An online brand that sells craft kits to schools and parents needs a wooden remote-controlled car that children of about ten build themselves. It has a hand-held remote with one button for forward and one for backward. It needn't steer. Children should see how a drive and a radio link work, then play with the car on a classroom floor.

The kit travels by post as loose pieces. Breakage and "it doesn't run" are the usual causes of returns, so pieces must survive the post and go together without adjustment. Finished cars hit walls, get leaned on and are picked up by whatever sticks out.

| Need | Target or limit |
|---|---|
| Volume | 20,000 kits a year |
| Cost, packed, without cells | under €8 |
| Finished car, antenna included | within 185 × 120 × 150 mm |
| Any loose piece | lies within 160 × 120 × 25 mm |
| Remote, without antenna | within 100 × 50 × 40 mm |
| Car, remote and cells | under 260 g |
| Supply | 3 V in each unit, from AA cells |
| Play on one set of cells | 3 h |
| Speed on a hard floor | 2 m/s within 4 m |
| Radio reach indoors | 4 m |
| Head-on run into a wall | at full speed, nothing breaks |
| Child leaning on the bodywork | 40 N |
| Finger on an outer corner of the bodywork | 20 N |
| Hard press on a remote button | 30 N |
| Building | ordinary hand tools, no glue, no soldering |
| Rules | EN 71-1 and EN IEC 62115 |

# The design

**What the wall and the child do to it**

I expect the car to weigh about 145 g with its cells and to hit walls at about 2.5 m/s. If a wall stops it within 1.5 mm, the peak force is mv²/s = 0.145 × 2.5² / 0.0015, about 600 N. That goes through the nose, so the front must be solid and in line with the main sheet. A hand on the roof, 40 N, ends up in the axles.

**Flat wood that locates itself**

A hollow body glued up from blocks packs badly and needs glue. I use flat plates that slot together: a chassis, two upright side frames, and a nose and a tail panel. The largest is 145 × 93 mm and 3 mm thick, so it posts flat.

All wood is 3 mm plywood, laser-cut. One sheet thickness and no cutting dies suit the cost limit at 20,000 kits with eleven wooden shapes. Small holes that must be true, for axles and screw pilots, are drilled.

The axles could run in separate bearing blocks under the chassis. That adds four pieces and their errors. Instead each side frame has two lugs that pass down through the chassis, and the 2 mm axles run in 2.1 mm holes in them. At toy loads wood is bearing enough.

**One motor, four wheels**

A size 130 motor turns at 12,000 rpm unloaded. Directly on a 35 mm wheel that is 22 m/s and almost no push, so I gear it 5 : 1, with 11 and 55 teeth of module 0.5. The free speed becomes 4.4 m/s. A 60-tooth gear would leave less than 2 mm to the floor; this one leaves 3.1.

The motor circuit has 3.24 ohms in all, so stall current is 3 / 3.24 = 0.93 A. At 2.2 mN m per amp, 5 : 1 and 80 % efficiency, the axle gets 8.1 mN m, or 0.47 N at the floor. At 2 m/s the motor runs at 5,460 rpm, under half its free speed, so about 0.25 N is left. The car needs about 0.17 N: 0.07 to reach 2 m/s in 4 m, and some 0.1 for rolling and bearing friction.

Grip is the tighter limit. The car weighs 1.4 N. With a friction coefficient of 0.3 and half the weight on the rear axle, rear drive can use only 0.2 N. All four wheels can use 0.4 N. A second motor would do it, but costs money and doubles the current. A rubber band over two equal pulleys costs almost nothing, and slips if a wheel jams.

The same cost limit settles the tyres. They are hard polypropylene (PP), snapped onto PP rims, with no separate rubber. Four-wheel drive makes up for part of the lost grip.

**Gears that nobody has to set**

The tooth form runs free and stays engaged at centres from 16.8 to 17.1 mm; I draw 16.95. Two brackets hold the motor by its nose and its cap boss. Their tabs, and the frames' rear lugs, fill their chassis slots lengthwise with no play, and both stand on the deck. So the cut and drilled pieces alone set the distance. Play of the axle (0.06) and of the motor shaft, which tilts to 0.05 at the pinion, leaves them 0.04 mm either way, which cut samples must show.

The axle floats 1.6 mm sideways between its sleeves. The pinion is 5 mm wide and the gear 2 mm, so the gear stays fully in mesh at both ends of that float. The gear is acetal and the pinion nylon, both moulded.

Gear, pulleys, sleeves and rims press onto plain 2 mm shafts. Their bores are 0.02 to 0.11 mm tight. The rim's and pinion's bores are blind and stop on the shaft's end, so a child can't push them too far.

**Cells between the axles**

A bought holder for two AA cells is 60 × 35 × 16 mm. Above the deck it would take the receiver's place. Below, it fits lengthwise between axles 70 mm apart, with 3.7 mm to the rear axle and 4.3 mm to the front one. It sits 1.5 mm right of centre to clear the gear, and 4.7 mm above the floor.

**The remote is a stack**

The transmitter board is 46 × 30 mm. Beside the same holder it would make the remote 65 mm wide; end to end, 106 mm long. Both break the limit. So the board sits above the holder in a plywood box of 88 × 45 mm, 33 mm high over its screw heads. Three spacers around the buttons carry the thumb's push into the base.

**Radio and wiring**

A 27 MHz link with a short wire whip should be enough for a classroom and is cheaper than a digital module. Car and remote use the same antenna, 106 mm tall, with a curled tip so that no wire end points at a face.

Holders and motor come on leads with keyed two-pole connectors, so nobody solders. The car's bridge has a resettable fuse that holds 0.75 A and trips at 1.5 A, for shorted motor leads or reversed cells. A timer on the receiver ends the drive when a button is held for 8 s.

**Building and repair**

1. Screw the receiver to the chassis on its spacers.
2. Press brackets and pinion onto the motor, stand the unit in its slots and screw it from below.
3. Add the holder, the antenna and the side frames. Tie the supply socket to the left frame.
4. Press sleeve, pulley and wheel on the right end of each axle. Hold the gear in its slot and push the axles through.
5. Set the left sleeves on a 1.6 mm gauge, then fit the left wheels and the band.
6. Screw on nose and tail, build the remote and insert the cells.

There are 28 screws, all with the same 2.3 mm thread. One motor screw lies above the rear axle, so that axle has to come out to change the motor.

**Check against the brief**

- Cost: not costed; to be priced at 20,000 kits before release. Laser-cut single-thickness plywood, one motor, PP tyres and wooden bearings serve it.
- Car size: met, 164 × 109 × 131 mm.
- Loose pieces: met, 145 mm long, 93 mm wide (the tail panel is 109 × 85) and under 19 mm thick.
- Post: to be tested, by dropping packed kits.
- Lifting by the antenna: the mast stands 37 mm from the car's middle, so its lower bend sees up to 1.4 × 37 / 0.05, about 1,000 MPa, and the 304 wire must be ordered spring-hard.
- Remote: met, 88 × 45 × 33 mm.
- Mass: about 235 g estimated; to be weighed.
- Supply: met, two AA cells in series in each unit.
- Play time: to be tested. 0.5 A for 3 h is 1.5 Ah, about all that an alkaline cell gives at that current, so the mean current in play must be measured.
- Speed and reach: to be tested.
- Wall: to be tested, also after a long run. That could end near 3.5 m/s, where the push, 0.47 × (1 − 3.5 / 4.4) = 0.1 N, only matches friction, and would double the figures here. The bumper's 28 mm flat sees 600 / (28 × 3) = 7 MPa. Holder and cells push about 110 N sideways on each of their two screws. In the holder's 1.2 mm back that is 110 / (2.3 × 1.2) = 40 MPa, too much for PP, so a stop must be added ahead of it.
- Leaning: to be tested, with 40 N over one wheel. Centred over the rear axle, each wheel takes 20 N. At the middle of the tread, about 15 mm outside the lug, that is 20 × 15 / 0.785 = 380 MPa in the axle. All 40 N over one wheel makes it 760 MPa. Plain C45 steel yields at about 550 MPa and would bend, so the axles are stainless spring wire, which breaks only above 1,500 MPa. It needs no zinc plating that could make it brittle, but is harder to cut. The rims are a second weak spot. The load acts about 10 mm inside the rim's disc and bends it with 40 × 10 = 400 N mm. An open star would pass that through five arms only 0.9 mm wide at their ends, so the star is 0.6 mm deep and a closed disc of 1.6 mm stays behind it. As a plate clamped at its edge, the disc sees about 26 MPa, against some 30 MPa for PP, which leaves little to spare, so the disc should become thicker.
- Finger: to be tested. A tail wing tip gives about 11 MPa. The 4 mm bars round the panel windows could see 43 MPa if one bar takes it all. Three-ply takes only about 10 MPa across its face grain, so the windows must shrink or close, and the wings need their grain outward.
- Button press: to be tested, mainly on the bought switch.
- Building: no glue and no soldering, met. It takes a screwdriver, side cutters and the gauge, a 1.6 mm fork that belongs in the kit but isn't in the model yet. Whether children can press the wheels on by hand is to be tested.
- Rules: to be tested. The fuse may not cut off a stalled motor; letting go of the button does. With the button held, 0.93² × 2.2 = 1.9 W would heat the motor without end, so the receiver's timer cuts the drive after 8 s, until the button is let go. That limits each press to 1.9 × 8 = 15 J, whatever the state of the cells, and adds parts to the board. It doesn't spoil play: from 4 m on one side of the child to 4 m on the other takes about 4 + 2 = 6 s. The car must still pass a heat test when stalled, with the button held down and with it pressed again and again.

There is no power switch. The receiver draws 2 mA, 48 mAh a day, until a cell is taken out. That stays open: a switch must be added, or the buyer, whom I have yet to ask, must agree. The receiver's screws bite on only 2.8 mm of wood and must be tightened gently.

design.py (build123d, millimetres) builds the pieces and their assembly, and ends with product, the parts list, where each made piece names the folder of its shop programs. Its other words: bodies: what moves as one, the first standing still; joins: how the copies of a body hold; joints: a tree, each at 0 in the pose drawn; holds_by: the pair that keeps a setting, or hand, or load; loose: taken away before the rest moves; stops: copies that meet at the end of a range; couples: gears, screws, belts and cables; rolls: how it runs on the floor; cables: drawn only; order: each copy with the way it comes from, and how far; show: about six seconds of the product at work; along: threaded on before the wire is fixed; in_place: wound, tied or threaded where it sits; carries: the load of its use; yearly: how many are made in a year; spec: the ratings, loads, sizes and flows of such a product; drives: what moves each axis; tolerances: datums, sizes and fits that matter, by piece. Part 1 of 2:

FILE: design.py
"""Radio-controlled racing car: a plywood kit with one motor, four driven wheels and a two-button remote."""

from math import acos, atan2, cos, degrees, pi, radians, sin, sqrt, tan

from build123d import *


# The nose points to +x, the car's right side is -y, and the rear axle stands at x = 0.
PLY = 3
TAB_PLAY = 0.2
SLOT = PLY + TAB_PLAY
TAB_LEAD_IN = 0.5
DRAFT, ROOT_R = 0.6, 0.4

# Screws: flanged pan heads that cut their own thread, with a blunt point so that the thread fills one sheet
SCREW_D, SCREW_PITCH = 2.3, 0.8
SHORT_SCREW, LONG_SCREW = 5, 7
BRACKET_SCREW = 6
FLANGE_D, FLANGE_T = 5.2, 0.5
DOME_D, HEAD_H = 3.4, 1.6
PILOT_D, SLIT_W, CLEAR_D = 1.8, 1.6, 2.5
TIP_ROOM = 0.5

# Running gear
WHEEL_D, WHEEL_W = 35, 18
WHEELBASE = 70
AXLE_D, AXLE_L, AXLE_CHAMFER = 2, 80, 0.2
AXLE_BAND = (-0.02, 0.01)  # the drawn wire's limits
AXLE_HOLE_D = 2.1  # drilled
PRESS_D, PRESS_BAND = 1.94, (-0.04, 0.024)  # the moulded bores that are pressed on the plain 2 mm shafts, and their limits
LEAD_IN = 0.25
AXLE_Z = WHEEL_D / 2
AXLE_DROP = 6.2
DECK = AXLE_Z + AXLE_DROP
BELLY = DECK - PLY
AXLES = (0, WHEELBASE)

# Side frame: x along the car, height over the deck
FRAME_Y = 24.5
LUG_W, LUG_H, LUG_R = 13, 9, 3
FRAME_SCREWS = (15.5, 52)
FRAME_TIP, NOSE_SLOPE, NOSE_RAMP = 104, 24, 51.5
NOSE_SCREW_UP = 29.5
NOSE_SCREW = (FRAME_TIP - NOSE_SCREW_UP * cos(radians(NOSE_SLOPE)), NOSE_SCREW_UP * sin(radians(NOSE_SLOPE)))
TAIL_SCREW, TAIL_SLOPE, TAIL_RAMP = (-4, 28), 14, 30
PANEL_GAP = (3, 8)
FRAME_WAIST = (26, 13)
FRAME_BACK = [(-40, 25.5), (-36, 15), (-22.5, 8.5), (-22.5, 6), (-27, 0)]
FRAME_ARCH = [(19.5, 0), (23.5, 4), (39, 4), (45, 0)]
FRAME_WINDOWS = [
    [(-28.5, 27.5), (-31, 24), (-30, 19), (-20, 15), (-6.5, 22)],
    [(-14.5, 10.5), (-14.5, 7), (-0.5, 7), (10.5, 14), (2, 20)],
    [(32.5, 8), (69, 8), (56.5, 14.5)],
]

# Chassis: the left half, from the tail forward
DECK_HALF, STEP_HALF = 28.5, 39.5
CHASSIS_EDGE = [(-31, 5.5), (-27.5, 11.5), (-36.5, 18), (-36.5, 25.5), (-29, 30.5), (-25, STEP_HALF), (-19, STEP_HALF), (-19, DECK_HALF),
                (21, DECK_HALF), (21, STEP_HALF), (42, STEP_HALF), (51.5, DECK_HALF), (95, DECK_HALF)]
CHASSIS_WINDOWS = [
    [(-34, 19.5), (-30, 16.5), (-27, 17.5), (-27, 26), (-34, 23.5)],
    [(26, DECK_HALF), (44, DECK_HALF), (39, 34.5), (26, 34.5)],
]
EAR, EAR_R, EAR_HOLE_D = (99.5, 39.5), 7, 3
BUMPER_X, BUMPER_FLAT, BUMPER_END = 108.5, 14, (104, 36)

# Panels: (distance up the slope from the screws, y), the left half
NOSE_EDGE = [(-27, 8), (-18.5, 9.5), (-18.5, 12.5), (-26, 11), (-20.5, 37), (-3, 45), (PANEL_GAP[0], 45), (PANEL_GAP[0], 18), (4, 14.5),
             (8.5, 14.5), (12, 22), (PANEL_GAP[1], 22), (PANEL_GAP[1], 39), (32, 39), (32, 22.5), (20, 10)]
NOSE_WINDOWS = [[(12, 26), (28, 26), (28, 35), (12, 35)]]
NOSE_INTAKE = [(-24, 5), (-18.5, 6)]
TAIL_EDGE = [(-25, 11), (-32, 23.5), (-32, 39), (-PANEL_GAP[1], 39), (-PANEL_GAP[1], 22.8), (-PANEL_GAP[0], 22.8), (-PANEL_GAP[0], 45),
             (11, 54.5), (53, 54.5), (53, 45), (40.5, 33), (40.5, 25), (27.5, 12.5)]
TAIL_WINDOWS = [[(-28, 26.5), (-12, 26.5), (-12, 34.5), (-28, 34.5)]]

# Gear stage, 5 : 1. The teeth are long, so that they run free and overlap at any centres from 16.8 to 17.1
MODULE, PRESSURE_ANGLE = 0.5, 20
PINION_TEETH, GEAR_TEETH = 11, 55
PINION_SHIFT, PINION_ROOT_D, PINION_TIP_D = 0.8, 4.5, 7.1
GEAR_SHIFT, GEAR_ROOT_D, GEAR_TIP_D = -0.25, 26.2, 28.8
RATIO = GEAR_TEETH / PINION_TEETH
CENTRES = 16.95
PINION_W, PINION_BORE_L, GEAR_W = 5, 4, 2
GEAR_HUB_D, GEAR_BORE_L = 5, 3
GEAR_Y, GEAR_SLOT = 19, (30, 5)

# Motor: size 130, 20 x 15 x 25, with its 6.15 nose, 10 cap boss and the long 2 mm shaft
MOTOR_D, MOTOR_FLATS, CAN_L, CAP_L, CAN_WALL = 20, 15, 18, 7, 0.5
MOTOR_NOSE_D, MOTOR_NOSE_L = 6.15, 1.7
CAP_BOSS_D, CAP_BOSS_L, CAP_BOSS_FLAT, CAP_WALL = 10, 2.3, 4.2, 1.2
CAN_TAB_W, CAN_TAB_L, CAN_EDGE_R = 1.6, 5, 1
CAP_BLOCK, CAP_SLOT, CAP_SLOT_UP = (12, 0.5, 4), (4, 0.7, 0.6), 2.7
SHAFT_OUT, SHAFT_PLAY = 14, 0.06
MAGNET_T, MAGNET_L, MAGNET_H = 3, 13, 11
CORE_D, CORE_L, POLE_W, POLE_SHOE, POLE_GAP = 12.4, 10, 2, 1, 1.6
WINDING = (2.8, 5, 14)
COMMUTATOR_D, COMMUTATOR_L = 3.6, 4
BRUSH_T, BRUSH_W, TAG_L = 0.3, 2.5, 3.5
BRUSH_Z = -CAN_L - CAP_BLOCK[2] / 2
TAG_UP = MOTOR_FLATS / 2 + CAP_BLOCK[1]
MOTOR_H = 8.7
MOTOR_X = -sqrt(CENTRES**2 - (MOTOR_H + AXLE_DROP) ** 2)
MOTOR_Z = DECK + MOTOR_H

# Motor brackets: their tabs, like the frames' rear lugs, fill their slots lengthwise, and so fix the gears' centres
BRACKET_W, BRACKET_H, BRACKET_R = 22, 17, 3
CAP_BRACKET_Y = -19.8
NOSE_BRACKET_Y = CAP_BRACKET_Y + PLY + CAP_L + CAN_L + TAB_PLAY
SEAT_PRESS = 0.05  # the motor's nose and cap boss are a push fit
CAP_TAB_W, CAP_SCREWS, CAP_SLIT = 9, (-7.4, 7.4), 6
NOSE_TAB_W, NOSE_TABS = 5, (-6.2, 6.2)
MOTOR_Y = NOSE_BRACKET_Y - PLY / 2

# Sleeves, pulleys and band
SLEEVE_D, SLEEVE_L, SLEEVE_WAIST_D, SLEEVE_WAIST_L = 5, 3, 4, 1
SLEEVE_GAP = 0.8
SLEEVE_Y = FRAME_Y + PLY / 2 + SLEEVE_GAP
GEAR_HUB_L = FRAME_Y - PLY / 2 - SLEEVE_GAP - GEAR_Y - GEAR_W / 2  # the hub meets the left lug as the right sleeve meets the right one
PULLEY_D, PULLEY_W, PULLEY_WEB, PULLEY_RECESS_D = 20, 3.2, 1.4, 15.4
PULLEY_HUB_D, PULLEY_HUB_L = 5.5, 4
GROOVE_D, GROOVE_FLOOR, GROOVE_MOUTH = 17.4, 1.2, 1.7
PULLEY_Y = SLEEVE_Y + SLEEVE_L + PULLEY_HUB_L / 2
BAND = 1.1

# Wheel: z runs outward from the tyre's open edge
TREAD_RIBS, TREAD_GAP, TREAD_DEPTH = 18, 1.7, 1.3
TYRE_WALL, SHOULDER_R = 1.2, 4.2
RIM_D, RIM_PROUD = 24, 1
RIM_FLANGE, RIM_DISC, RIM_SEAT_D, RIM_SEAT_L, RIM_PLAY = 1.9, 2.2, 22.4, 2.6, 0.1
RIM_BEAD, RIM_BEAD_L, RIM_KEY_W = 0.5, 1.6, 2.5  # the bead snaps behind the tyre's seat, and two keys turn the tyre
TYRE_W = WHEEL_W - RIM_PROUD
RIM_SHOULDER = WHEEL_W - RIM_FLANGE
RIM_CHANNEL, RIM_CHANNEL_DEPTH = (8.9, 11), 0.6
STAR_POINTS, STAR_TIP_R, STAR_ROOT_R, STAR_RING_R = 5, 9, 4.1, 7.9
STAR_DEPTH = 0.6  # leaves a closed disc behind the star, which carries the wheel's load
CAP_GROOVE, CAP_GROOVE_DEPTH = (2.1, 3.1), 0.7
HUB_D, HUB_PROUD = 5.5, 0.5
HUB_ROOT_R = 1
RIM_RIBS, RIM_RIB_W, RIM_RIB_H = 20, 0.8, 0.6
WHEEL_Y = PULLEY_Y + PULLEY_HUB_L / 2 + HUB_PROUD
HUB_BORE_L = AXLE_L / 2 - WHEEL_Y + HUB_PROUD

# Wired holder for two AA cells (IEC LR6), bought as a unit: z runs from its back toward the cells
CELL_D, CELL_L, CELL_NUB_D, CELL_NUB_L, CELL_PLAY = 14.3, 50.3, 5.1, 1.2, 0.3
HOLDER_L, HOLDER_W, HOLDER_H, HOLDER_CORNER_R, HOLDER_EDGE_R = 60, 35, 16, 7, 0.8
HOLDER_WALL, HOLDER_END, END_LEAD_IN = 1.2, 1.8, 1
CRADLE_R = (CELL_D + CELL_PLAY) / 2
CELL_Y, CELL_Z = 9, HOLDER_WALL + CRADLE_R
SIDE_LOW, SIDE_TAB = 9.5, (7.5, 26.5)
FINGER_ANGLE = 42
SADDLE_X, SADDLE_W, POST_W, POST_H = 20, 12, 3.5, 15
HOLDER_SCREWS = (-8.7, 8.7)
END_GROOVE = (1, 0.4, 3.5)
END_RING_D, END_RING_DEPTH = 7.5, 0.3
HOLDER_AT = (34.7, -1.5)
EYELET_BORE, EYELET_FLANGE_D, EYELET_FLANGE_T = 2, 5.4, 0.5
EYELET_D, EYELET_PLAY, RIVET_HEAD_T = 3.4, 0.1, 0.4
EYELET_CONE_H, EYELET_CONE_ANGLE = 0.9, 30  # leads the cell's nub in
EYELET_GRIP = HOLDER_END - END_RING_DEPTH
LINK_T, LINK_W = 0.3, 5.4
LEAD_TAG_L, LEAD_TAG_ANGLE, CRIMP_D, CRIMP_L = 7, 35, 1.5, 2
LEAD_NOTCH = (1.6, 3)
SPRING_FOOT_D, SPRING_TIP_D, SPRING_WIRE, SPRING_FREE = 9, 6, 0.7, 8
SPRING_L = HOLDER_L - 2 * HOLDER_END - EYELET_CONE_H - CELL_L

# Boards
BOARD_T, BOARD_R = 1.2, 1
SPACER_D = 5
RECEIVER_L, RECEIVER_W, RECEIVER_X = 40.5, 27, 24
RECEIVER_HOLES = [(x, y) for x in (-16, 16) for y in (-10, 10)]
RECEIVER_Z = DECK + PLY
COIL_AT, COIL_BASE, COIL_BASE_H = (14.5, 2.5), 6, 1
COIL_D, COIL_H, COIL_CORE_D, COIL_CORE_H = 5, 3.8, 3.5, 5.2
LEAD_HOLE_D = 0.8
PIN_D, PIN_L, COIL_PINS, LAMP_PINS = 0.5, 2.6, 4, 2.54
RECEIVER_LEADS = {"plus": (1, 11), "minus": (4.5, 11), "motor 1": (-17.5, -3.5), "motor 2": (-17.5, 3.5), "antenna": (9, 8)}
TRANSMITTER_X, TRANSMITTER_Y, TRANSMITTER_R = (-20, 26), (-15, 15), 14
TRANSMITTER_HOLES = [(-16, -11), (22, -11), (2, 11)]
TRANSMITTER_LEADS = {"plus": (23.5, 3), "minus": (23.5, -5), "antenna": (-17.5, -4.5)}

# Antenna
WIRE_D, EYE_R, BEND_R, EYE_ANGLE = 0.8, 1.7, 1.7, 280
NECK_ANGLE = degrees(acos(BEND_R / (EYE_R + BEND_R)))
ANTENNA_FOOT, ANTENNA_H = 16, 106
ANTENNA_AT = (37, -21)
RING_D, RING_T, RING_TAG_W, RING_TAG_L = 5.6, 0.4, 1.8, 5.5

REMOTE_AT = (33, 81)
REMOTE_L, REMOTE_W, REMOTE_R, WALL_H = 88, 45, 2, 9
END_WALL_X, END_WALL_L, END_TAB_W = 40, 44, 18
END_TAB_H = PLY - 0.3  # sunk, so that the screw's flange clamps the plate
SIDE_WALL_Y, SIDE_TAB_W = 19, 24
WALL_NOTCH, WALL_PILOT = (-12, 5, 2.5), 4
WIRE_HOLE, WIRE_HOLE_D = (34.5, 13.5), 7  # passes the holder's plug
BUTTONS, BUTTON_D, BUTTON_H, BUTTON_WALL, BUTTON_PLAY = (-9, 9), 11.6, 5.7, 1.1, 1
BUTTON_FLANGE_D, BUTTON_FLANGE_T = 14.4, 0.8  # keeps the cap under the top plate
LAMP_X, LAMP_HOLE_D = 18.5, 8
SWITCH_W, SWITCH_BODY_H, SWITCH_H, SWITCH_TRAVEL = 6, 3.5, 8, 0.25
STEM_D, STEM_PRESS, SOCKET_D, SOCKET_L = 3.5, 0.08, 5.5, 3
STEM_Z, STEM_FOOT, STEM_FOOT_H, SWITCH_LEGS = 1.5, 4.4, 1, 4.5
REMOTE_FLOOR = HOLDER_H + PLY
REMOTE_ROOF = REMOTE_FLOOR + WALL_H
TRANSMITTER_Z = REMOTE_FLOOR + PLY
BUTTON_Z = TRANSMITTER_Z + BOARD_T + SWITCH_H + BUTTON_WALL - BUTTON_H

# Wiring: holders and motor are plugged to short leads on the boards
LEAD_D, LEAD_PITCH, LEAD_BEND, LEAD_DEPTH = 1, 2, 3.2, 2
SHROUD, SHROUD_WALL, SHROUD_DEPTH = (11, 6.5, 4), 0.6, 6
PLUG_L, PLUG_PLAY, PLUG_KEY, LATCH = 9, 0.1, 0.7, (1.5, 2, 0.4)
PLUG_END = SHROUD[0] - SHROUD_DEPTH + PLUG_L
TIE_T, TIE_W, TIE_HEAD, TIE_X = 0.8, 2.5, (4.5, 4.5, 3), 37.7
TIE_Z = DECK + FRAME_ARCH[1][1] + SHROUD[2] / 2
RISER, BELLY_RUN, SLACK_X = (35, 31.5), 19.7, 58
SUPPLY_SOCKET_X, MOTOR_SOCKET_AT, REMOTE_SOCKET_AT = 35, (15, -6), (35, -7)

# Supply and motor: volts, ohms, amps, N m
VOLTS, FUSE_HOLD = 3, 0.75
WINDING_OHMS = 2.2
SUPPLY_OHMS = {"cells": 0.3, "springs": 0.12, "leads and plugs": 0.1, "fuse": 0.4, "bridge": 0.12}
STALL_AMPS = VOLTS / (WINDING_OHMS + sum(SUPPLY_OHMS.values()))
MOTOR_RPM, MOTOR_RATED, TORQUE_PER_AMP, GEAR_EFFICIENCY = 12000, 0.0008, 0.0022, 0.8

# Places that several pieces share
NOSE_BRACKET_SCREW = (MOTOR_X, NOSE_BRACKET_Y)
CAP_BRACKET_SCREWS = [(MOTOR_X + x, CAP_BRACKET_Y) for x in CAP_SCREWS]
RECEIVER_SCREWS = [(RECEIVER_X + x, y) for x, y in RECEIVER_HOLES]
CAR_HOLDER_SCREWS = [(HOLDER_AT[0] + x, HOLDER_AT[1]) for x in HOLDER_SCREWS]
BRUSHES = [Pos(0, 0, BRUSH_Z) * Rot(0, turn, 0) for turn in (0, 180)]

SIDES = (-1, 1)
# Each wall's rivets point into the holder; the cells lie head to tail, with the leads at +x and the link at -x
EYELETS = [Pos(end * (HOLDER_L / 2 - END_RING_DEPTH), side * CELL_Y, CELL_Z) * Rot(0, -90 * end, 0) for end in SIDES for side in SIDES]
PLUS_EYELETS, MINUS_EYELETS = EYELETS[1:3], EYELETS[::3]
LINK_SEAT = Pos(HOLDER_END - LINK_T - HOLDER_L / 2, 0, CELL_Z) * Rot(0, 90, 0) * Rot(0, 0, 90)
TAG_SEATS = {name: at * Pos(0, 0, EYELET_GRIP - LINK_T) * Rot(0, 0, -90 - LEAD_TAG_ANGLE) for name, at in zip(("plus", "minus"), EYELETS[2:])}
CRIMP = (LEAD_TAG_L - CRIMP_L / 2, 0, LINK_T + LEAD_D / 2 + 0.1)

ON_FLOOR = (Align.CENTER, Align.CENTER, Align.MIN)
HANGING = (Align.CENTER, Align.CENTER, Align.MAX)
FROM_EDGE = (Align.CENTER, Align.MIN)
TO_EDGE = (Align.CENTER, Align.MAX)


def both_halves(half):
    return half + [(x, -y) for x, y in reversed(half)]


def either_side(windows):
    return windows + [[(x, -y) for x, y in reversed(window)] for window in windows]


def on_slope(screw, slope, up, out=0):
    """A point of the side frame: so far up the ramp from a panel's screw, and so far out of it."""
    a = radians(slope)
    return (screw[0] - up * cos(a) + out * sin(a), screw[1] + up * sin(a) + out * cos(a))


def panel_tab(screw, slope, low, high):
    low, high = low + TAB_PLAY / 2, high - TAB_PLAY / 2
    return [on_slope(screw, slope, up, out) for up, out in ((low, 0), (low, PLY), (high, PLY), (high, 0))]


def slit_depth(screw_length):
    return screw_length - PLY + TIP_ROOM


def polar(radius, angle):
    return (radius * cos(angle), radius * sin(angle))


# ---- Plywood ----


def make_chassis():
    with BuildPart() as part:
        with BuildSketch():
            with BuildLine():
                Polyline((CHASSIS_EDGE[0][0], 0), *CHASSIS_EDGE, (CHASSIS_EDGE[-1][0], BUMPER_END[1]), BUMPER_END)
                TangentArc((BUMPER_X, BUMPER_FLAT), BUMPER_END, tangent=(0, 1))
                Polyline((BUMPER_X, BUMPER_FLAT), (BUMPER_X, 0), (CHASSIS_EDGE[0][0], 0))
            make_face()
            with Locations(EAR):
                Circle(EAR_R)
                Circle(EAR_HOLE_D / 2, mode=Mode.SUBTRACT)
            for window in CHASSIS_WINDOWS:
                Polygon(*window, align=None, mode=Mode.SUBTRACT)
            for x, play in zip(AXLES, (0, TAB_PLAY)):
                with Locations((x, FRAME_Y)):
                    Rectangle(LUG_W + play, SLOT, mode=Mode.SUBTRACT)
            with Locations([(x, FRAME_Y) for x in FRAME_SCREWS]):
                Circle(CLEAR_D / 2, mode=Mode.SUBTRACT)
            mirror(about=Plane.XZ)
            with Locations((0, GEAR_Y)):
                Rectangle(*GEAR_SLOT, mode=Mode.SUBTRACT)
            with Locations((MOTOR_X, CAP_BRACKET_Y)):
                Rectangle(CAP_TAB_W, SLOT, mode=Mode.SUBTRACT)
            with Locations([(MOTOR_X + x, NOSE_BRACKET_Y) for x in NOSE_TABS]):
                Rectangle(NOSE_TAB_W, SLOT, mode=Mode.SUBTRACT)
            with Locations(NOSE_BRACKET_SCREW, *CAP_BRACKET_SCREWS):
                Circle(CLEAR_D / 2, mode=Mode.SUBTRACT)
            with Locations(*RECEIVER_SCREWS, *CAR_HOLDER_SCREWS, ANTENNA_AT):
                Circle(PILOT_D / 2, mode=Mode.SUBTRACT)
        extrude(amount=PLY)
    return part.part


def make_side_frame():
    with BuildPart() as part:
        with BuildSketch() as sketch:
            Polygon(
                (FRAME_TIP, 0),
                *panel_tab(NOSE_SCREW, NOSE_SLOPE, *PANEL_GAP),
                on_slope(NOSE_SCREW, NOSE_SLOPE, NOSE_RAMP - NOSE_SCREW_UP),
                FRAME_WAIST,
                *panel_tab(TAIL_SCREW, TAIL_SLOPE, -PANEL_GAP[1], -PANEL_GAP[0]),
                on_slope(TAIL_SCREW, TAIL_SLOPE, TAIL_RAMP),
                *FRAME_BACK,
                *FRAME_ARCH,
                align=None,
            )
            with Locations([(x, 0) for x in AXLES]):
                Rectangle(LUG_W, LUG_H, align=TO_EDGE)
            fillet(sketch.vertices().group_by(Axis.Y)[0], LUG_R)
            with Locations([(x, -AXLE_DROP) for x in AXLES]):
                Circle(AXLE_HOLE_D / 2, mode=Mode.SUBTRACT)
            for window in FRAME_WINDOWS:
                Polygon(*window, align=None, mode=Mode.SUBTRACT)
            with Locations([(x, 0) for x in FRAME_SCREWS]):
                Rectangle(SLIT_W, slit_depth(LONG_SCREW), align=FROM_EDGE, mode=Mode.SUBTRACT)
            with Locations(Location(NOSE_SCREW, -NOSE_SLOPE), Location(TAIL_SCREW, -TAIL_SLOPE)):
                Rectangle(SLIT_W, 2 * slit_depth(LONG_SCREW), mode=Mode.SUBTRACT)
        extrude(amount=PLY)
    return part.part


def panel(edge, windows):
    with BuildPart() as part:
        with BuildSketch():
            Polygon(*both_halves(edge), align=None)
            for window in windows:
                Polygon(*window, align=None, mode=Mode.SUBTRACT)
            with Locations((0, FRAME_Y), (0, -FRAME_Y)):
                Circle(CLEAR_D / 2, mode=Mode.SUBTRACT)
        extrude(amount=PLY)
    return part.part


def make_nose_panel():
    return panel(NOSE_EDGE, [*either_side(NOSE_WINDOWS), both_halves(NOSE_INTAKE)])


def make_tail_panel():
    return panel(TAIL_EDGE, either_side(TAIL_WINDOWS))


def bracket_blank(tab_width, tabs, slit, screws):
    with BuildSketch() as sketch:
        Rectangle(BRACKET_W, BRACKET_H, align=FROM_EDGE)
        fillet(sketch.vertices().group_by(Axis.Y)[-1], BRACKET_R)
        with Locations([(x, 0) for x in tabs]):
            Rectangle(tab_width, PLY, align=TO_EDGE)
        chamfer(sketch.vertices().group_by(Axis.Y)[0], TAB_LEAD_IN)
        with Locations([(x, 0) for x in screws]):
            RectangleRounded(SLIT_W, 2 * slit, SLIT_W / 3, mode=Mode.SUBTRACT)
    return sketch.sketch


def cap_boss(play=0):
    with BuildSketch() as sketch:
        Circle((CAP_BOSS_D + play) / 2)
        with Locations((0, -CAP_BOSS_FLAT - play / 2)):
            Rectangle(CAP_BOSS_D, CAP_BOSS_D, align=TO_EDGE, mode=Mode.SUBTRACT)
    return sketch.sketch


def make_cap_bracket():
    blank, seat = bracket_blank(CAP_TAB_W, [0], CAP_SLIT, CAP_SCREWS), cap_boss(-SEAT_PRESS)
    with BuildPart() as part:
        with BuildSketch():
            add(blank)
            with Locations((0, MOTOR_H)):
                add(seat, mode=Mode.SUBTRACT)
        extrude(amount=PLY)
    return part.part


def make_nose_bracket():
    blank = bracket_blank(NOSE_TAB_W, NOSE_TABS, slit_depth(BRACKET_SCREW), [0])
    with BuildPart() as part:
        with BuildSketch():
            add(blank)
            with Locations((0, MOTOR_H)):
                Circle((MOTOR_NOSE_D - SEAT_PRESS) / 2, mode=Mode.SUBTRACT)
        extrude(amount=PLY)
    return part.part


def make_spacer():
    with BuildPart() as part:
        with BuildSketch():
            Circle(SPACER_D / 2)
            Circle(CLEAR_D / 2, mode=Mode.SUBTRACT)
        extrude(amount=PLY)
    return part.part


def remote_plate():
    with BuildSketch() as sketch:
        RectangleRounded(REMOTE_L, REMOTE_W, REMOTE_R)
        with GridLocations(2 * END_WALL_X, 0, 2, 1):
            Rectangle(SLOT, END_TAB_W + TAB_PLAY, mode=Mode.SUBTRACT)
        with GridLocations(0, 2 * SIDE_WALL_Y, 1, 2):
            Rectangle(SIDE_TAB_W + TAB_PLAY, SLOT, mode=Mode.SUBTRACT)
    return sketch.sketch


def make_remote_top():
    blank = remote_plate()
    with BuildPart() as part:
        with BuildSketch():
            add(blank)
            with Locations([(x, 0) for x in BUTTONS]):
                Circle((BUTTON_D + BUTTON_PLAY) / 2, mode=Mode.SUBTRACT)
            with Locations((LAMP_X, 0)):
                Circle(LAMP_HOLE_D / 2, mode=Mode.SUBTRACT)
        extrude(amount=PLY)
    return part.part


def make_remote_base():
    blank = remote_plate()
    with BuildPart() as part:
        with BuildSketch():
            add(blank)
            with Locations(*TRANSMITTER_HOLES, *[(x, 0) for x in HOLDER_SCREWS]):
                Circle(PILOT_D / 2, mode=Mode.SUBTRACT)
            with Locations(WIRE_HOLE):
                Circle(WIRE_HOLE_D / 2, mode=Mode.SUBTRACT)
        extrude(amount=PLY)
    return part.part


def make_end_wall():
    notch_at, notch_w, notch_h = WALL_NOTCH
    with BuildPart() as part:
        with BuildSketch():
            Rectangle(END_WALL_L, WALL_H)
            Rectangle(END_TAB_W, WALL_H + 2 * END_TAB_H)
            with GridLocations(0, WALL_H + 2 * PLY, 1, 2):
                Rectangle(SLIT_W, 2 * (SHORT_SCREW + TIP_ROOM), mode=Mode.SUBTRACT)
            with Locations((WALL_PILOT, 0)):
                Circle(PILOT_D / 2, mode=Mode.SUBTRACT)
            with Locations((notch_at, WALL_H / 2)):
                Rectangle(notch_w, notch_h, align=TO_EDGE, mode=Mode.SUBTRACT)
        extrude(amount=PLY)
    return part.part


def make_side_wall():
    with BuildPart() as part:
        with BuildSketch():
            Rectangle(2 * END_WALL_X - SLOT, WALL_H)
            Rectangle(SIDE_TAB_W, WALL_H + 2 * PLY)
        extrude(amount=PLY)
    return part.part


# ---- Drive ----


def press_bore(start, end):
    """Half section of a hub's bore on a 2 mm shaft, with a lead-in at each end."""
    r = PRESS_D / 2
    return [(r + LEAD_IN, end), (r, end - LEAD_IN), (r, start + LEAD_IN), (r + LEAD_IN, start)]


def circles(part, z, *radii):
    """The round edges of a turned shape at a height, each the nearest to a radius."""
    level = part.edges().filter_by(GeomType.CIRCLE).filter_by_position(Axis.Z, z - 0.01, z + 0.01)
    return [min(level, key=lambda edge: abs(edge.radius - radius)) for radius in radii]


def involute_teeth(teeth, shift, root_d, tip_d):
    """A spur gear's outline, with one tooth on +x."""
    pitch_r, angle = MODULE * teeth / 2, radians(PRESSURE_ANGLE)
    base_r, tip_r, root_r = pitch_r * cos(angle), tip_d / 2, root_d / 2
    thickness = MODULE * (pi / 2 + 2 * shift * tan(angle))
    involute = lambda a: tan(a) - a
    half_tooth = lambda r: thickness / (2 * pitch_r) + involute(angle) - involute(acos(min(base_r / r, 1)))
    flank_r = root_r + MODULE / 4  # the root is rounded below this
    radii = [flank_r + (tip_r - flank_r) * k / 7 for k in range(8)]
    with BuildSketch() as sketch:
        with BuildLine():
            for k in range(teeth):
                middle, step = 2 * pi * k / teeth, 2 * pi / teeth
                rising = [polar(r, middle - half_tooth(r)) for r in radii]
                falling = [polar(r, middle + half_tooth(r)) for r in radii]
                Spline(*rising)
                ThreePointArc(rising[-1], polar(tip_r, middle), falling[-1])
                Spline(*falling)
                ThreePointArc(falling[0], polar(root_r, middle + step / 2), polar(flank_r, middle + step - half_tooth(flank_r)))
        make_face()
    return sketch.sketch


def make_spur_gear():
    teeth = involute_teeth(GEAR_TEETH, GEAR_SHIFT, GEAR_ROOT_D, GEAR_TIP_D)
    with BuildPart() as part:
        extrude(teeth, amount=GEAR_W, dir=(0, 0, 1))
        with BuildSketch(Plane.XY.offset(GEAR_W)):
            Circle(GEAR_HUB_D / 2)
        extrude(amount=GEAR_HUB_L, taper=DRAFT)
        fillet(circles(part, GEAR_W, GEAR_HUB_D / 2), ROOT_R)
        with BuildSketch(Plane.XZ):
            Polygon((0, 0), (0, GEAR_W + GEAR_HUB_L), (PRESS_D / 2 + LEAD_IN, GEAR_W + GEAR_HUB_L), *press_bore(0, GEAR_BORE_L), align=None)
        revolve(axis=Axis.Z, mode=Mode.SUBTRACT)
    return part.part


def make_pinion():
    """The bore is blind, and its floor stops on the shaft's end."""
    teeth = involute_teeth(PINION_TEETH, PINION_SHIFT, PINION_ROOT_D, PINION_TIP_D)
    with BuildPart() as part:
        extrude(teeth, amount=PINION_W, dir=(0, 0, 1))
        with BuildSketch(Plane.XZ):
            Polygon((0, 0), (0, PINION_BORE_L), (PRESS_D / 2, PINION_BORE_L), (PRESS_D / 2, LEAD_IN), (PRESS_D / 2 + LEAD_IN, 0), align=None)
        revolve(axis=Axis.Z, mode=Mode.SUBTRACT)
    return part.part


def make_axle():
    with BuildPart() as part:
        Cylinder(AXLE_D / 2, AXLE_L)
        chamfer(part.edges().filter_by(GeomType.CIRCLE), AXLE_CHAMFER)
    return part.part


def make_sleeve():
    flange, waist, end, neck = SLEEVE_D / 2, SLEEVE_WAIST_D / 2, SLEEVE_L / 2, SLEEVE_WAIST_L / 2
    with BuildPart() as part:
        with BuildSketch(Plane.XZ):
            Polygon((flange, -end), (flange, -neck), (waist, -neck), (waist, neck), (flange, neck), (flange, end), *press_bore(-end, end), align=None)
        revolve(axis=Axis.Z)
    return part.part


def make_pulley():
    hub, recess, lean = PULLEY_HUB_D / 2, PULLEY_RECESS_D / 2, 0.1
    face = [(GROOVE_D / 2, GROOVE_FLOOR / 2), (PULLEY_D / 2, GROOVE_MOUTH / 2), (PULLEY_D / 2, PULLEY_W / 2), (recess, PULLEY_W / 2),
            (recess - lean, PULLEY_WEB / 2), (hub + lean, PULLEY_WEB / 2), (hub, PULLEY_HUB_L / 2)]
    with BuildPart() as part:
        with BuildSketch(Plane.XZ):
            Polygon(*face, *press_bore(-PULLEY_HUB_L / 2, PULLEY_HUB_L / 2), *[(r, -z) for r, z in reversed(face)], align=None)
        revolve(axis=Axis.Z)
        for side in SIDES:
            fillet(circles(part, side * PULLEY_WEB / 2, hub, recess), ROOT_R)
    return part.part


def make_band():
    with BuildPart() as part:
        with BuildSketch():
            SlotCenterToCenter(WHEELBASE, GROOVE_D + 2 * BAND)
            SlotCenterToCenter(WHEELBASE, GROOVE_D, mode=Mode.SUBTRACT)
        extrude(amount=BAND / 2, both=True)
    return part.part


def drum(radius, height, shoulder):
    """A drafted round body whose far edge is rounded."""
    with BuildPart() as part:
        Cone(radius, radius - height * tan(radians(DRAFT)), height, align=ON_FLOOR)
        fillet(part.edges().sort_by(Axis.Z)[-1], shoulder)
    return part.part


def make_tyre():
    carcass_r = WHEEL_D / 2 - TREAD_DEPTH
    body = drum(WHEEL_D / 2, TYRE_W, SHOULDER_R)
    carcass = drum(carcass_r, TYRE_W + 0.1, SHOULDER_R)
    room = drum(carcass_r - TYRE_WALL, TYRE_W - RIM_SEAT_L, SHOULDER_R - 2 * TYRE_WALL)
    with BuildPart() as grooves:
        with BuildSketch():
            with PolarLocations(carcass_r - 1, TREAD_RIBS, start_angle=180 / TREAD_RIBS):
                Rectangle(6, TREAD_GAP)
        extrude(amount=WHEEL_W, taper=-DRAFT)
        add(carcass, mode=Mode.SUBTRACT)
    with BuildPart() as part:
        add(body)
        add(grooves.part, mode=Mode.SUBTRACT)
        add(room, mode=Mode.SUBTRACT)
        with BuildSketch():
            Circle(RIM_SEAT_D / 2 + RIM_BEAD + RIM_PLAY / 2)
            Rectangle(RIM_KEY_W + 2 * RIM_PLAY, RIM_D, mode=Mode.INTERSECT)
            Circle(RIM_SEAT_D / 2)
        extrude(amount=WHEEL_W, mode=Mode.SUBTRACT)
        with Locations((0, 0, RIM_SHOULDER)):
            Cylinder(RIM_D / 2 + RIM_PLAY, RIM_FLANGE, align=ON_FLOOR, mode=Mode.SUBTRACT)
    return part.part


def make_rim():
    """The bore is blind, and its floor stops on the axle's end."""
    seat, back, catch = (RIM_SEAT_D - RIM_PLAY) / 2, WHEEL_W - RIM_DISC, TYRE_W - RIM_SEAT_L - RIM_PLAY
    bead, skirt = seat + RIM_BEAD, catch - RIM_BEAD_L
    bore, stop, slope = PRESS_D / 2, HUB_BORE_L - HUB_PROUD, tan(radians(DRAFT))
    star = [polar(STAR_ROOT_R if k % 2 else STAR_TIP_R, pi + pi * k / STAR_POINTS) for k in range(2 * STAR_POINTS)]
    with BuildPart() as part:
        with BuildSketch(Plane.XZ):
            Polygon(
                (0, stop), (bore, stop),
                (bore, LEAD_IN - HUB_PROUD), (bore + LEAD_IN, -HUB_PROUD), (HUB_D / 2, -HUB_PROUD), (HUB_D / 2 + (back + HUB_PROUD) * slope, back),
                (seat - TYRE_WALL, back), (seat - TYRE_WALL + 0.1, skirt), (seat - LEAD_IN, skirt), (bead, catch - LEAD_IN), (bead, catch),
                (seat, catch), (seat, RIM_SHOULDER), (RIM_D / 2, RIM_SHOULDER), (RIM_D / 2, WHEEL_W), (0, WHEEL_W),
                align=None,
            )
        revolve(axis=Axis.Z)
        fillet(circles(part, back, HUB_D / 2), HUB_ROOT_R)
        fillet(circles(part, back, seat - TYRE_WALL), ROOT_R)
        with BuildSketch(Plane.XY.offset(catch)):
            Circle(bead)
            Circle(seat, mode=Mode.SUBTRACT)
            Rectangle(RIM_KEY_W, RIM_D, mode=Mode.INTERSECT)
        extrude(amount=RIM_SHOULDER - catch)
        with BuildSketch(Plane.XY.offset(back)):
            Circle(seat - TYRE_WALL / 2)
            Circle(RIM_CHANNEL[0] - RIM_RIB_W, mode=Mode.SUBTRACT)
            with BuildSketch(mode=Mode.INTERSECT):
                with PolarLocations(seat, RIM_RIBS):
                    Rectangle(seat, RIM_RIB_W)
        extrude(amount=-RIM_RIB_H)
        for (inner, outer), depth in ((RIM_CHANNEL, RIM_CHANNEL_DEPTH), (CAP_GROOVE, CAP_GROOVE_DEPTH)):
            with BuildSketch(Plane.XY.offset(WHEEL_W)):
                Circle(outer)
                Circle(inner, mode=Mode.SUBTRACT)
            extrude(amount=-depth, mode=Mode.SUBTRACT)
        with BuildSketch(Plane.XY.offset(WHEEL_W)):
            Circle(STAR_RING_R)
            Polygon(*star, align=None, mode=Mode.SUBTRACT)
        extrude(amount=-STAR_DEPTH, mode=Mode.SUBTRACT)
    return part.part


# ---- Motor: the shaft points to +z from the can's face ----


def can_section(inset=0):
    with BuildSketch() as sketch:
        Circle(MOTOR_D / 2 - inset)
        Rectangle(MOTOR_D, MOTOR_FLATS - 2 * inset, mode=Mode.INTERSECT)
    return sketch.sketch


def can_tabs(length):
    with BuildPart() as part:
        with BuildSketch(Plane.XY.offset(-CAN_L)):
            Circle(MOTOR_D / 2)
            Circle(MOTOR_D / 2 - CAN_WALL, mode=Mode.SUBTRACT)
            Rectangle(MOTOR_D, CAN_TAB_W, mode=Mode.INTERSECT)
        extrude(amount=-length)
    return part.part


def make_motor_can():
    outside, inside, tabs = can_section(), can_section(CAN_WALL), can_tabs(CAN_TAB_L)
    with BuildPart() as part:
        extrude(outside, amount=CAN_L, dir=(0, 0, -1))
        fillet(part.edges().group_by(Axis.Z)[-1], CAN_EDGE_R)
        extrude(inside.moved(Pos(0, 0, -CAN_L)), amount=CAN_L - CAN_WALL, dir=(0, 0, 1), mode=Mode.SUBTRACT)
        add(tabs)
        Cylinder(MOTOR_NOSE_D / 2, MOTOR_NOSE_L, align=ON_FLOOR)
        Hole((AXLE_D + SHAFT_PLAY) / 2)
    return part.part


def make_motor_cap():
    outside, inside, boss, grooves, brush = can_section(), can_section(CAP_WALL), cap_boss(), can_tabs(CAP_L), make_motor_brush()
    with BuildPart() as part:
        extrude(outside.moved(Pos(0, 0, -CAN_L)), amount=CAP_L, dir=(0, 0, -1))
        extrude(inside.moved(Pos(0, 0, -CAN_L)), amount=CAP_L - CAP_WALL, dir=(0, 0, -1), mode=Mode.SUBTRACT)
        extrude(boss.moved(Pos(0, 0, -CAN_L - CAP_L)), amount=CAP_BOSS_L, dir=(0, 0, -1))
        Hole((AXLE_D + SHAFT_PLAY) / 2)
        with Locations((0, MOTOR_FLATS / 2, BRUSH_Z)):
            Box(*CAP_BLOCK, align=(Align.CENTER, Align.MIN, Align.CENTER))
        with Locations((0, CAP_SLOT_UP, -CAN_L - CAP_L - CAP_BOSS_L)):
            Box(*CAP_SLOT, align=ON_FLOOR, mode=Mode.SUBTRACT)
        add([grooves, *[place * brush for place in BRUSHES]], mode=Mode.SUBTRACT)
    return part.part


def make_motor_brush():
    """A leaf that bears on the commutator, and ends outside the cap as a solder tag."""
    x, top = COMMUTATOR_D / 2, TAG_UP
    with BuildPart() as part:
        with BuildSketch():
            Polygon((x, -1), (x + BRUSH_T, -1), (x + BRUSH_T, top), (x + TAG_L, top), (x + TAG_L, top + BRUSH_T), (x, top + BRUSH_T), align=None)
        extrude(amount=BRUSH_W / 2, both=True)
    return part.part


def make_motor_magnet():
    with BuildPart() as part:
        with BuildSketch():
            Circle(MOTOR_D / 2 - CAN_WALL)
            Circle(MOTOR_D / 2 - CAN_WALL - MAGNET_T, mode=Mode.SUBTRACT)
            Rectangle(MOTOR_D, MAGNET_H, align=(Align.MIN, Align.CENTER), mode=Mode.INTERSECT)
        extrude(amount=MAGNET_L / 2, both=True)
    return part.part


def make_motor_rotor():
    """Shaft, three wound poles and commutator."""
    tail = CAN_L + CAP_L + CAP_BOSS_L
    with BuildPart() as part:
        with BuildSketch(Plane.XY.offset(-CAN_L / 2)):
            Circle(CORE_D / 2)
            Circle(CORE_D / 2 - POLE_SHOE, mode=Mode.SUBTRACT)
            with PolarLocations(CORE_D / 2, 3, start_angle=60):
                Rectangle(3 * POLE_SHOE, POLE_GAP, mode=Mode.SUBTRACT)
            with PolarLocations(0, 3):
                Rectangle(CORE_D / 2 - POLE_SHOE / 2, POLE_W, align=(Align.MIN, Align.CENTER))
        extrude(amount=CORE_L / 2, both=True)
        with Locations((0, 0, -CAN_L / 2)), PolarLocations(CORE_D / 4, 3):
            Box(*WINDING)
        with Locations((0, 0, -tail)):
            Cylinder(AXLE_D / 2, tail + SHAFT_OUT, align=ON_FLOOR)
        with Locations((0, 0, BRUSH_Z)):
            Cylinder(COMMUTATOR_D / 2, COMMUTATOR_L)
        with Locations((0, 0, -CAN_WALL - SHAFT_PLAY)):
            Cylinder(COMMUTATOR_D / 2, 1, align=HANGING)
        with Locations((0, 0, CAP_WALL - CAN_L - CAP_L + SHAFT_PLAY)):
            Cylinder(COMMUTATOR_D / 2, 1, align=ON_FLOOR)
    return part.part


# ---- Battery holder ----


def link_outline(play=0):
    with BuildSketch() as sketch:
        SlotCenterToCenter(2 * CELL_Y, LINK_W + play)
    return sketch.sketch


def tag_outline(play=0):
    with BuildSketch() as sketch:
        Circle((LINK_W + play) / 2)
        Rectangle(LEAD_TAG_L + play / 2, CRIMP_D + play, align=(Align.MIN, Align.CENTER))
    return sketch.sketch


def make_holder():
    side, room = HOLDER_W / 2, HOLDER_L / 2 - HOLDER_END
    groove_w, groove_depth, groove_start = END_GROOVE
    tab_start, tab_end = SIDE_TAB
    recesses = [LINK_SEAT * link_outline(TAB_PLAY), *[seat * tag_outline(TAB_PLAY) for seat in TAG_SEATS.values()]]
    with BuildPart() as part:
        # back and end walls
        with BuildSketch(Plane.YZ) as end:
            Rectangle(HOLDER_W, HOLDER_H, align=FROM_EDGE)
            fillet(end.vertices().group_by(Axis.Y)[-1], HOLDER_CORNER_R)
        extrude(amount=HOLDER_L / 2, both=True)
        ends, along = part.edges().group_by(Axis.X), part.edges().filter_by(Axis.X).group_by(Axis.Z)
        fillet(ends[0] + ends[-1] + along[0], HOLDER_EDGE_R)
        with BuildSketch(Plane.XZ):
            ramp = HOLDER_H - END_LEAD_IN / tan(radians(EYELET_CONE_ANGLE))
            Polygon((0, HOLDER_WALL), (room, HOLDER_WALL), (room, ramp), (room + END_LEAD_IN, HOLDER_H), (0, HOLDER_H), align=None)
            mirror(about=Plane.YZ)
        extrude(amount=side, both=True, mode=Mode.SUBTRACT)
        # side walls, each with two tabs that curl over the cell
        with BuildPart():
            with BuildSketch(Plane.YZ):
                with BuildLine():
                    foot = Line((side - HOLDER_WALL, HOLDER_WALL), (side - HOLDER_WALL, CELL_Z))
                    inside = JernArc(foot @ 1, foot % 1, CRADLE_R, FINGER_ANGLE)
                    tip = JernArc(inside @ 1, inside % 1, HOLDER_WALL / 2, -180)
                    outside = JernArc(tip @ 1, tip % 1, CRADLE_R + HOLDER_WALL, -FINGER_ANGLE)
                    Polyline(outside @ 1, (side, HOLDER_WALL), foot @ 0)
                make_face()
            extrude(amount=room, both=True)
            with BuildSketch(Plane.XZ):
                Polygon((0, 0), (room, 0), (room, SIDE_LOW), (tab_end, SIDE_LOW), (tab_end - 1, HOLDER_H),
                        (tab_start + 3, HOLDER_H), (tab_start, SIDE_LOW), (0, SIDE_LOW), align=None)
                mirror(about=Plane.YZ)
            extrude(amount=side, both=True, mode=Mode.INTERSECT)
            mirror(about=Plane.XZ)
        # saddles, whose posts keep the cells under the tabs; they leave the side walls free to flex
        with BuildPart():
            with BuildSketch(Plane.YZ) as saddle:
                Rectangle(POST_W, POST_H, align=FROM_EDGE)
                chamfer(saddle.vertices().group_by(Axis.Y)[-1], END_LEAD_IN)
                Rectangle(SADDLE_W, CELL_Z, align=FROM_EDGE)
                with Locations([(y, CELL_Z) for y in (-CELL_Y, CELL_Y)]):
                    Circle(CELL_Y - POST_W / 2, mode=Mode.SUBTRACT)
            extrude(saddle.sketch.moved(Pos(SADDLE_X)), amount=HOLDER_WALL / 2, both=True)
            mirror(about=Plane.YZ)
        with Locations([(x, 0) for x in HOLDER_SCREWS]):
            Cylinder(CLEAR_D / 2, HOLDER_WALL, align=ON_FLOOR, mode=Mode.SUBTRACT)
        with Locations(EYELETS):
            Cylinder((EYELET_D + EYELET_PLAY) / 2, EYELET_GRIP, align=ON_FLOOR, mode=Mode.SUBTRACT)
            Cylinder(END_RING_D / 2, END_RING_DEPTH, align=HANGING, mode=Mode.SUBTRACT)
        with Locations([(end * HOLDER_L / 2, 0, groove_start) for end in SIDES]):
            Box(2 * groove_depth, groove_w, HOLDER_H, align=ON_FLOOR, mode=Mode.SUBTRACT)
        for recess in recesses:
            extrude(recess, amount=LINK_T, mode=Mode.SUBTRACT)
        with Locations((room, -side, HOLDER_WALL)):
            Box(LEAD_NOTCH[0], HOLDER_WALL, LEAD_NOTCH[1], align=(Align.MAX, Align.MIN, Align.MIN), mode=Mode.SUBTRACT)
    return part.part


def rivet(*head):
    """A half-hollow rivet as set: its rolled flange lies outside the end wall, and its head, given as a half section, inside."""
    flange, shank, bore = EYELET_FLANGE_D / 2, EYELET_D / 2, EYELET_BORE / 2
    with BuildPart() as part:
        with BuildSketch(Plane.XZ):
            Polygon((0, EYELET_GRIP), (bore, EYELET_GRIP), (bore, -EYELET_FLANGE_T), (flange, -EYELET_FLANGE_T), (flange, 0), (shank, 0), *head, align=None)
        revolve(axis=Axis.Z)
        fillet(circles(part, -EYELET_FLANGE_T, bore, flange), 0.3)
    return part.part


def make_eyelet():
    """The plus contact."""
    foot, top = LINK_W / 2, EYELET_GRIP + EYELET_CONE_H
    return rivet((EYELET_D / 2, EYELET_GRIP), (foot, EYELET_GRIP), (foot - EYELET_CONE_H / tan(radians(EYELET_CONE_ANGLE)), top), (0, top))


def make_spring_rivet():
    """Its head clamps the spring's eye."""
    under, top = EYELET_GRIP + SPRING_WIRE, EYELET_GRIP + SPRING_WIRE + RIVET_HEAD_T
    return rivet((EYELET_D / 2, under), (LINK_W / 2, under), (LINK_W / 2, top), (0, top))


def make_cell_link():
    outline = link_outline()
    with BuildPart() as part:
        extrude(outline, amount=LINK_T)
        with GridLocations(2 * CELL_Y, 0, 2, 1):
            Hole((EYELET_D + EYELET_PLAY) / 2)
    return part.part


def make_lead_tag():
    """Crimped on its lead, and riveted under a contact."""
    outline = tag_outline()
    with BuildPart() as part:
        extrude(outline, amount=LINK_T)
        Hole((EYELET_D + EYELET_PLAY) / 2)
        with Locations(CRIMP):
            Cylinder(CRIMP_D / 2, CRIMP_L, rotation=(0, 90, 0))
            Cylinder(LEAD_D / 2, CRIMP_L, rotation=(0, 90, 0), mode=Mode.SUBTRACT)
    return part.part


def make_cell_spring():
    """A conical coil at its fitted length, whose first turn is wound in to an eye."""
    eye, foot, tip = (EYELET_D + EYELET_PLAY) / 2, SPRING_FOOT_D / 2, SPRING_TIP_D / 2
    with BuildPart() as part:
        with BuildSketch(Plane.XZ):  # the turns are drawn as one wall
            Polygon((eye, 0), (foot, 0), (foot, SPRING_WIRE), (tip, SPRING_L),
                    (tip - SPRING_WIRE, SPRING_L), (foot - SPRING_WIRE, SPRING_WIRE), (eye, SPRING_WIRE), align=None)
        revolve(axis=Axis.Z)
    return part.part


def make_cell():
    with BuildPart() as part:
        Cylinder(CELL_D / 2, CELL_L - CELL_NUB_L, align=ON_FLOOR)
        fillet(part.edges().filter_by(GeomType.CIRCLE), 0.5)
        Cylinder(CELL_NUB_D / 2, CELL_L, align=ON_FLOOR)
    return part.part


# ---- Radio ----


def make_receiver():
    with BuildPart() as part:
        with BuildSketch():
            RectangleRounded(RECEIVER_L, RECEIVER_W, BOARD_R)
            with Locations(RECEIVER_HOLES):
                Circle(CLEAR_D / 2, mode=Mode.SUBTRACT)
            with Locations(*RECEIVER_LEADS.values(), *[(COIL_AT[0], COIL_AT[1] + side * COIL_PINS / 2) for side in SIDES]):
                Circle(LEAD_HOLE_D / 2, mode=Mode.SUBTRACT)
        extrude(amount=BOARD_T)
    return part.part


def make_transmitter():
    (back, front), (right, left) = TRANSMITTER_X, TRANSMITTER_Y
    with BuildPart() as part:
        with BuildSketch() as sketch:
            Polygon((back, right), (front, right), (front, left), (back, left), align=None)
            fillet(sketch.vertices().group_by(Axis.Y)[0], BOARD_R)
            fillet(sketch.vertices().group_by(Axis.Y)[-1], TRANSMITTER_R)
            with Locations(TRANSMITTER_HOLES):
                Circle(CLEAR_D / 2, mode=Mode.SUBTRACT)
            with Locations(*TRANSMITTER_LEADS.values(), *[(LAMP_X, side * LAMP_PINS / 2) for side in SIDES]):
                Circle(LEAD_HOLE_D / 2, mode=Mode.SUBTRACT)
        extrude(amount=BOARD_T)
    return part.part


def make_tuning_coil():
    with BuildPart() as part:
        Box(COIL_BASE, COIL_BASE, COIL_BASE_H, align=ON_FLOOR)
        Cylinder(COIL_D / 2, COIL_H, align=ON_FLOOR)
        fillet(part.edges().sort_by(Axis.Z)[-1], 0.5)
        Cylinder(COIL_CORE_D / 2, COIL_CORE_H, align=ON_FLOOR)
        with Locations((0, 0, COIL_CORE_H)):
            Box(2, 0.6, 0.6, align=HANGING, mode=Mode.SUBTRACT)
        with GridLocations(0, COIL_PINS, 1, 2):
            Cylinder(PIN_D / 2, PIN_L, align=HANGING)
    return part.part


def on_tip(angle):
    """The point of the antenna's tip that is curled by this angle."""
    inward, up = polar(EYE_R, pi - radians(angle))
    return (0, EYE_R - ANTENNA_FOOT + inward, ANTENNA_H - EYE_R + up)

def make_antenna():
    """The eye lies round the origin, the foot runs to -y and the mast rises along +z, to a tip that is curled like the eye."""
    with BuildPart() as part:
        with BuildLine() as path:
            eye = CenterArc((0, 0), EYE_R, EYE_ANGLE - NECK_ANGLE, -EYE_ANGLE)
            neck = JernArc(eye @ 1, eye % 1, BEND_R, NECK_ANGLE)
            foot = Line(neck @ 1, (0, BEND_R - ANTENNA_FOOT))
            knee = TangentArc(foot @ 1, (0, -ANTENNA_FOOT, BEND_R), tangent=(0, -1, 0))
            mast = Line(knee @ 1, (0, -ANTENNA_FOOT, ANTENNA_H - EYE_R))
            ThreePointArc(mast @ 1, on_tip(EYE_ANGLE / 2), on_tip(EYE_ANGLE))
        with BuildSketch(Plane(eye @ 0, z_dir=eye % 0)):
            Circle(WIRE_D / 2)
        sweep(path=path.wire())
    return part.part


def make_ring_terminal():
    with BuildPart() as part:
        with BuildSketch():
            Circle(RING_D / 2)
            Rectangle(RING_TAG_L, RING_TAG_W, align=(Align.MIN, Align.CENTER))
            Circle(CLEAR_D / 2, mode=Mode.SUBTRACT)
        extrude(amount=RING_T)
    return part.part


def plug_section(play=0):
    """Two corners are cut off, so that the plug goes in one way only."""
    with BuildSketch(Plane.YZ) as sketch:
        Rectangle(SHROUD[1] - 2 * SHROUD_WALL - play, SHROUD[2] - 2 * SHROUD_WALL - play)
        chamfer(sketch.vertices().group_by(Axis.Y)[-1], PLUG_KEY)
    return sketch.sketch.moved(Pos(SHROUD[0] - SHROUD_DEPTH))


def make_socket():
    """The half with the shrouded pins: its leads leave at the origin, and its mouth looks along +x."""
    room = plug_section()
    with BuildPart() as part:
        Box(*SHROUD, align=(Align.MIN, Align.CENTER, Align.CENTER))
        extrude(room, amount=SHROUD_DEPTH, dir=(1, 0, 0), mode=Mode.SUBTRACT)
        with Locations((SHROUD[0] - SHROUD_DEPTH / 2, 0)):
            Box(LATCH[0] + PLUG_PLAY, LATCH[1] + PLUG_PLAY, SHROUD[2], align=ON_FLOOR, mode=Mode.SUBTRACT)
        with GridLocations(0, LEAD_PITCH, 1, 2):
            Cylinder(LEAD_D / 2, 2 * LEAD_DEPTH, rotation=(0, 90, 0), mode=Mode.SUBTRACT)
    return part.part


def make_plug():
    """As it sits in the socket, with its latch in the window."""
    section, top = plug_section(PLUG_PLAY), (SHROUD[2] - PLUG_PLAY) / 2 - SHROUD_WALL
    toe = SHROUD[0] - (SHROUD_DEPTH + LATCH[0]) / 2
    with BuildPart() as part:
        extrude(section, amount=PLUG_L, dir=(1, 0, 0))
        chamfer(part.edges().group_by(Axis.X)[0], LEAD_IN)
        with BuildSketch(Plane.XZ):
            Polygon((toe, top), (toe + LATCH[0], top), (toe + LATCH[0] - LATCH[2], top + LATCH[2]), align=None)
        extrude(amount=LATCH[1] / 2, both=True)
        with Locations((PLUG_END, 0)), GridLocations(0, LEAD_PITCH, 1, 2):
            Cylinder(LEAD_D / 2, 2 * LEAD_DEPTH, rotation=(0, 90, 0), mode=Mode.SUBTRACT)
    return part.part


def make_cable_tie():
    """Drawn tight round the socket and the bar over the frame's arch, and trimmed."""
    width, height = SHROUD[1] + PLY, SHROUD[2]
    with BuildPart() as part:
        with BuildSketch(Plane.YZ):
            RectangleRounded(width + 2 * TIE_T, height + 2 * TIE_T, TIE_T)
            Rectangle(width, height, mode=Mode.SUBTRACT)
        extrude(amount=TIE_W / 2, both=True)
        with Locations((0, -PLY / 2, height / 2)):
            Box(*TIE_HEAD, align=ON_FLOOR)
        fillet(part.edges().group_by(Axis.Z)[-1], 0.5)
    return part.part


def make_switch_body():
    with BuildPart() as part:
        Box(SWITCH_W, SWITCH_W, SWITCH_BODY_H, align=ON_FLOOR)
        with GridLocations(SWITCH_W + 1, SWITCH_LEGS, 2, 2):
            Box(1.6, 0.7, 0.3, align=ON_FLOOR)
        with Locations((0, 0, STEM_Z - SWITCH_TRAVEL)):
            Box(STEM_FOOT + 0.1, STEM_FOOT + 0.1, STEM_FOOT_H + SWITCH_TRAVEL, align=ON_FLOOR, mode=Mode.SUBTRACT)
        with Locations((0, 0, STEM_Z)):
            Cylinder(STEM_D / 2 + 0.05, SWITCH_BODY_H, align=ON_FLOOR, mode=Mode.SUBTRACT)
    return part.part


def make_switch_stem():
    with BuildPart() as part:
        with Locations((0, 0, STEM_Z)):
            Box(STEM_FOOT, STEM_FOOT, STEM_FOOT_H, align=ON_FLOOR)
            Cylinder(STEM_D / 2, SWITCH_H - STEM_Z, align=ON_FLOOR)
    return part.part


def make_button_cap():
    depth = BUTTON_H - BUTTON_WALL
    body, room = drum(BUTTON_D / 2, BUTTON_H, 0.8), drum(BUTTON_D / 2 - BUTTON_WALL, depth, 0.3)
    bore, mouth = (STEM_D - STEM_PRESS) / 2, depth - SOCKET_L
    with BuildPart() as part:
        add(body)
        Cylinder(BUTTON_FLANGE_D / 2, BUTTON_FLANGE_T, align=ON_FLOOR)
        add(room, mode=Mode.SUBTRACT)
        with BuildSketch(Plane.XZ):
            Polygon((bore + LEAD_IN, mouth), (SOCKET_D / 2, mouth), (SOCKET_D / 2 + 0.1, depth), (bore, depth), (bore, mouth + LEAD_IN), align=None)
        revolve(axis=Axis.Z)
        fillet(circles(part, depth, SOCKET_D / 2), ROOT_R)
    return part.part


def make_lamp():
    """A 3 mm LED."""
    with BuildPart() as part:
        Cylinder(1.5, 5.2, align=ON_FLOOR)
        fillet(part.edges().sort_by(Axis.Z)[-1], 1.4)
        Cylinder(1.9, 1, align=ON_FLOOR)
        with GridLocations(0, LAMP_PINS, 1, 2):
            Cylinder(PIN_D / 2, PIN_L, align=HANGING)
    return part.part


def screw(length):
    with BuildPart() as part:
        with BuildSketch(Plane.XZ):
            with BuildLine():
                Polyline((0, HEAD_H), (0, -length), (SCREW_D / 2 - 0.3, -length), (SCREW_D / 2, 0.4 - length), (SCREW_D / 2, 0),
                         (FLANGE_D / 2, 0), (FLANGE_D / 2, FLANGE_T - 0.2), (DOME_D / 2, FLANGE_T))
                RadiusArc((DOME_D / 2, FLANGE_T), (0.7, HEAD_H), -1.4)
                Line((0.7, HEAD_H), (0, HEAD_H))
            make_face()
        revolve(axis=Axis.Z)
        for across in (Plane.XZ, Plane.YZ):  # PH0 cross recess
            with BuildSketch(across):
                Polygon((-1.2, HEAD_H), (-0.4, 0.4), (0.4, 0.4), (1.2, HEAD_H), align=None)
            extrude(amount=0.25, both=True, mode=Mode.SUBTRACT)
    return part.part


def make_short_screw():
    return screw(SHORT_SCREW)


def make_bracket_screw():
    return screw(BRACKET_SCREW)


def make_long_screw():
    return screw(LONG_SCREW)


# ---- Where the pieces stand ----

UPRIGHT = Rot(90, 0, 0)  # a flat piece stands along the car, and a round one points to the right
FLIPPED = Rot(180, 0, 0)
MOTOR = Pos(MOTOR_X, MOTOR_Y, MOTOR_Z) * Rot(0, 0, 180) * UPRIGHT
MESH_ANGLE = degrees(atan2(MOTOR_Z - AXLE_Z, MOTOR_X))
NOSE = Pos(NOSE_SCREW[0], 0, DECK + NOSE_SCREW[1]) * Rot(0, NOSE_SLOPE, 0) * Rot(0, 0, 180)
TAIL = Pos(TAIL_SCREW[0], 0, DECK + TAIL_SCREW[1]) * Rot(0, TAIL_SLOPE, 0) * Rot(0, 0, 180)
WHEELS = [Pos(x, side * WHEEL_Y, AXLE_Z) * Rot(-90 * side, 0, 0) for x in AXLES for side in SIDES]
RECEIVER = Pos(RECEIVER_X, 0, RECEIVER_Z)
REMOTE = Pos(*REMOTE_AT, 0)
TRANSMITTER = REMOTE * Pos(0, 0, TRANSMITTER_Z)
END_WALLS = [REMOTE * Pos(side * END_WALL_X - PLY / 2, 0, REMOTE_FLOOR + WALL_H / 2) * Rot(0, 0, 90) * UPRIGHT for side in SIDES]
HOLDERS = [Pos(*HOLDER_AT, BELLY) * FLIPPED, REMOTE * Pos(0, 0, HOLDER_H) * FLIPPED]
# The car's supply, the motor and the remote's supply
SOCKETS = [Pos(SUPPLY_SOCKET_X, FRAME_Y - PLY / 2 - SHROUD[1] / 2, TIE_Z),
           Pos(*MOTOR_SOCKET_AT, RECEIVER_Z + BOARD_T + SHROUD[2] / 2) * Rot(0, 0, 90),
           REMOTE * Pos(*REMOTE_SOCKET_AT, REMOTE_FLOOR + SHROUD[2] / 2) * Rot(0, 0, 90)]
# The eye's seat on the wood, for the car and for the remote
ANTENNA_SEATS = [Pos(*ANTENNA_AT, DECK), END_WALLS[0] * Pos(WALL_PILOT, 0) * Rot(0, 180, 0) * Rot(0, 0, -90)]
RINGS = [seat * Pos(0, 0, WIRE_D) * Rot(0, 0, turn) for seat, turn in zip(ANTENNA_SEATS, (20, 90))]
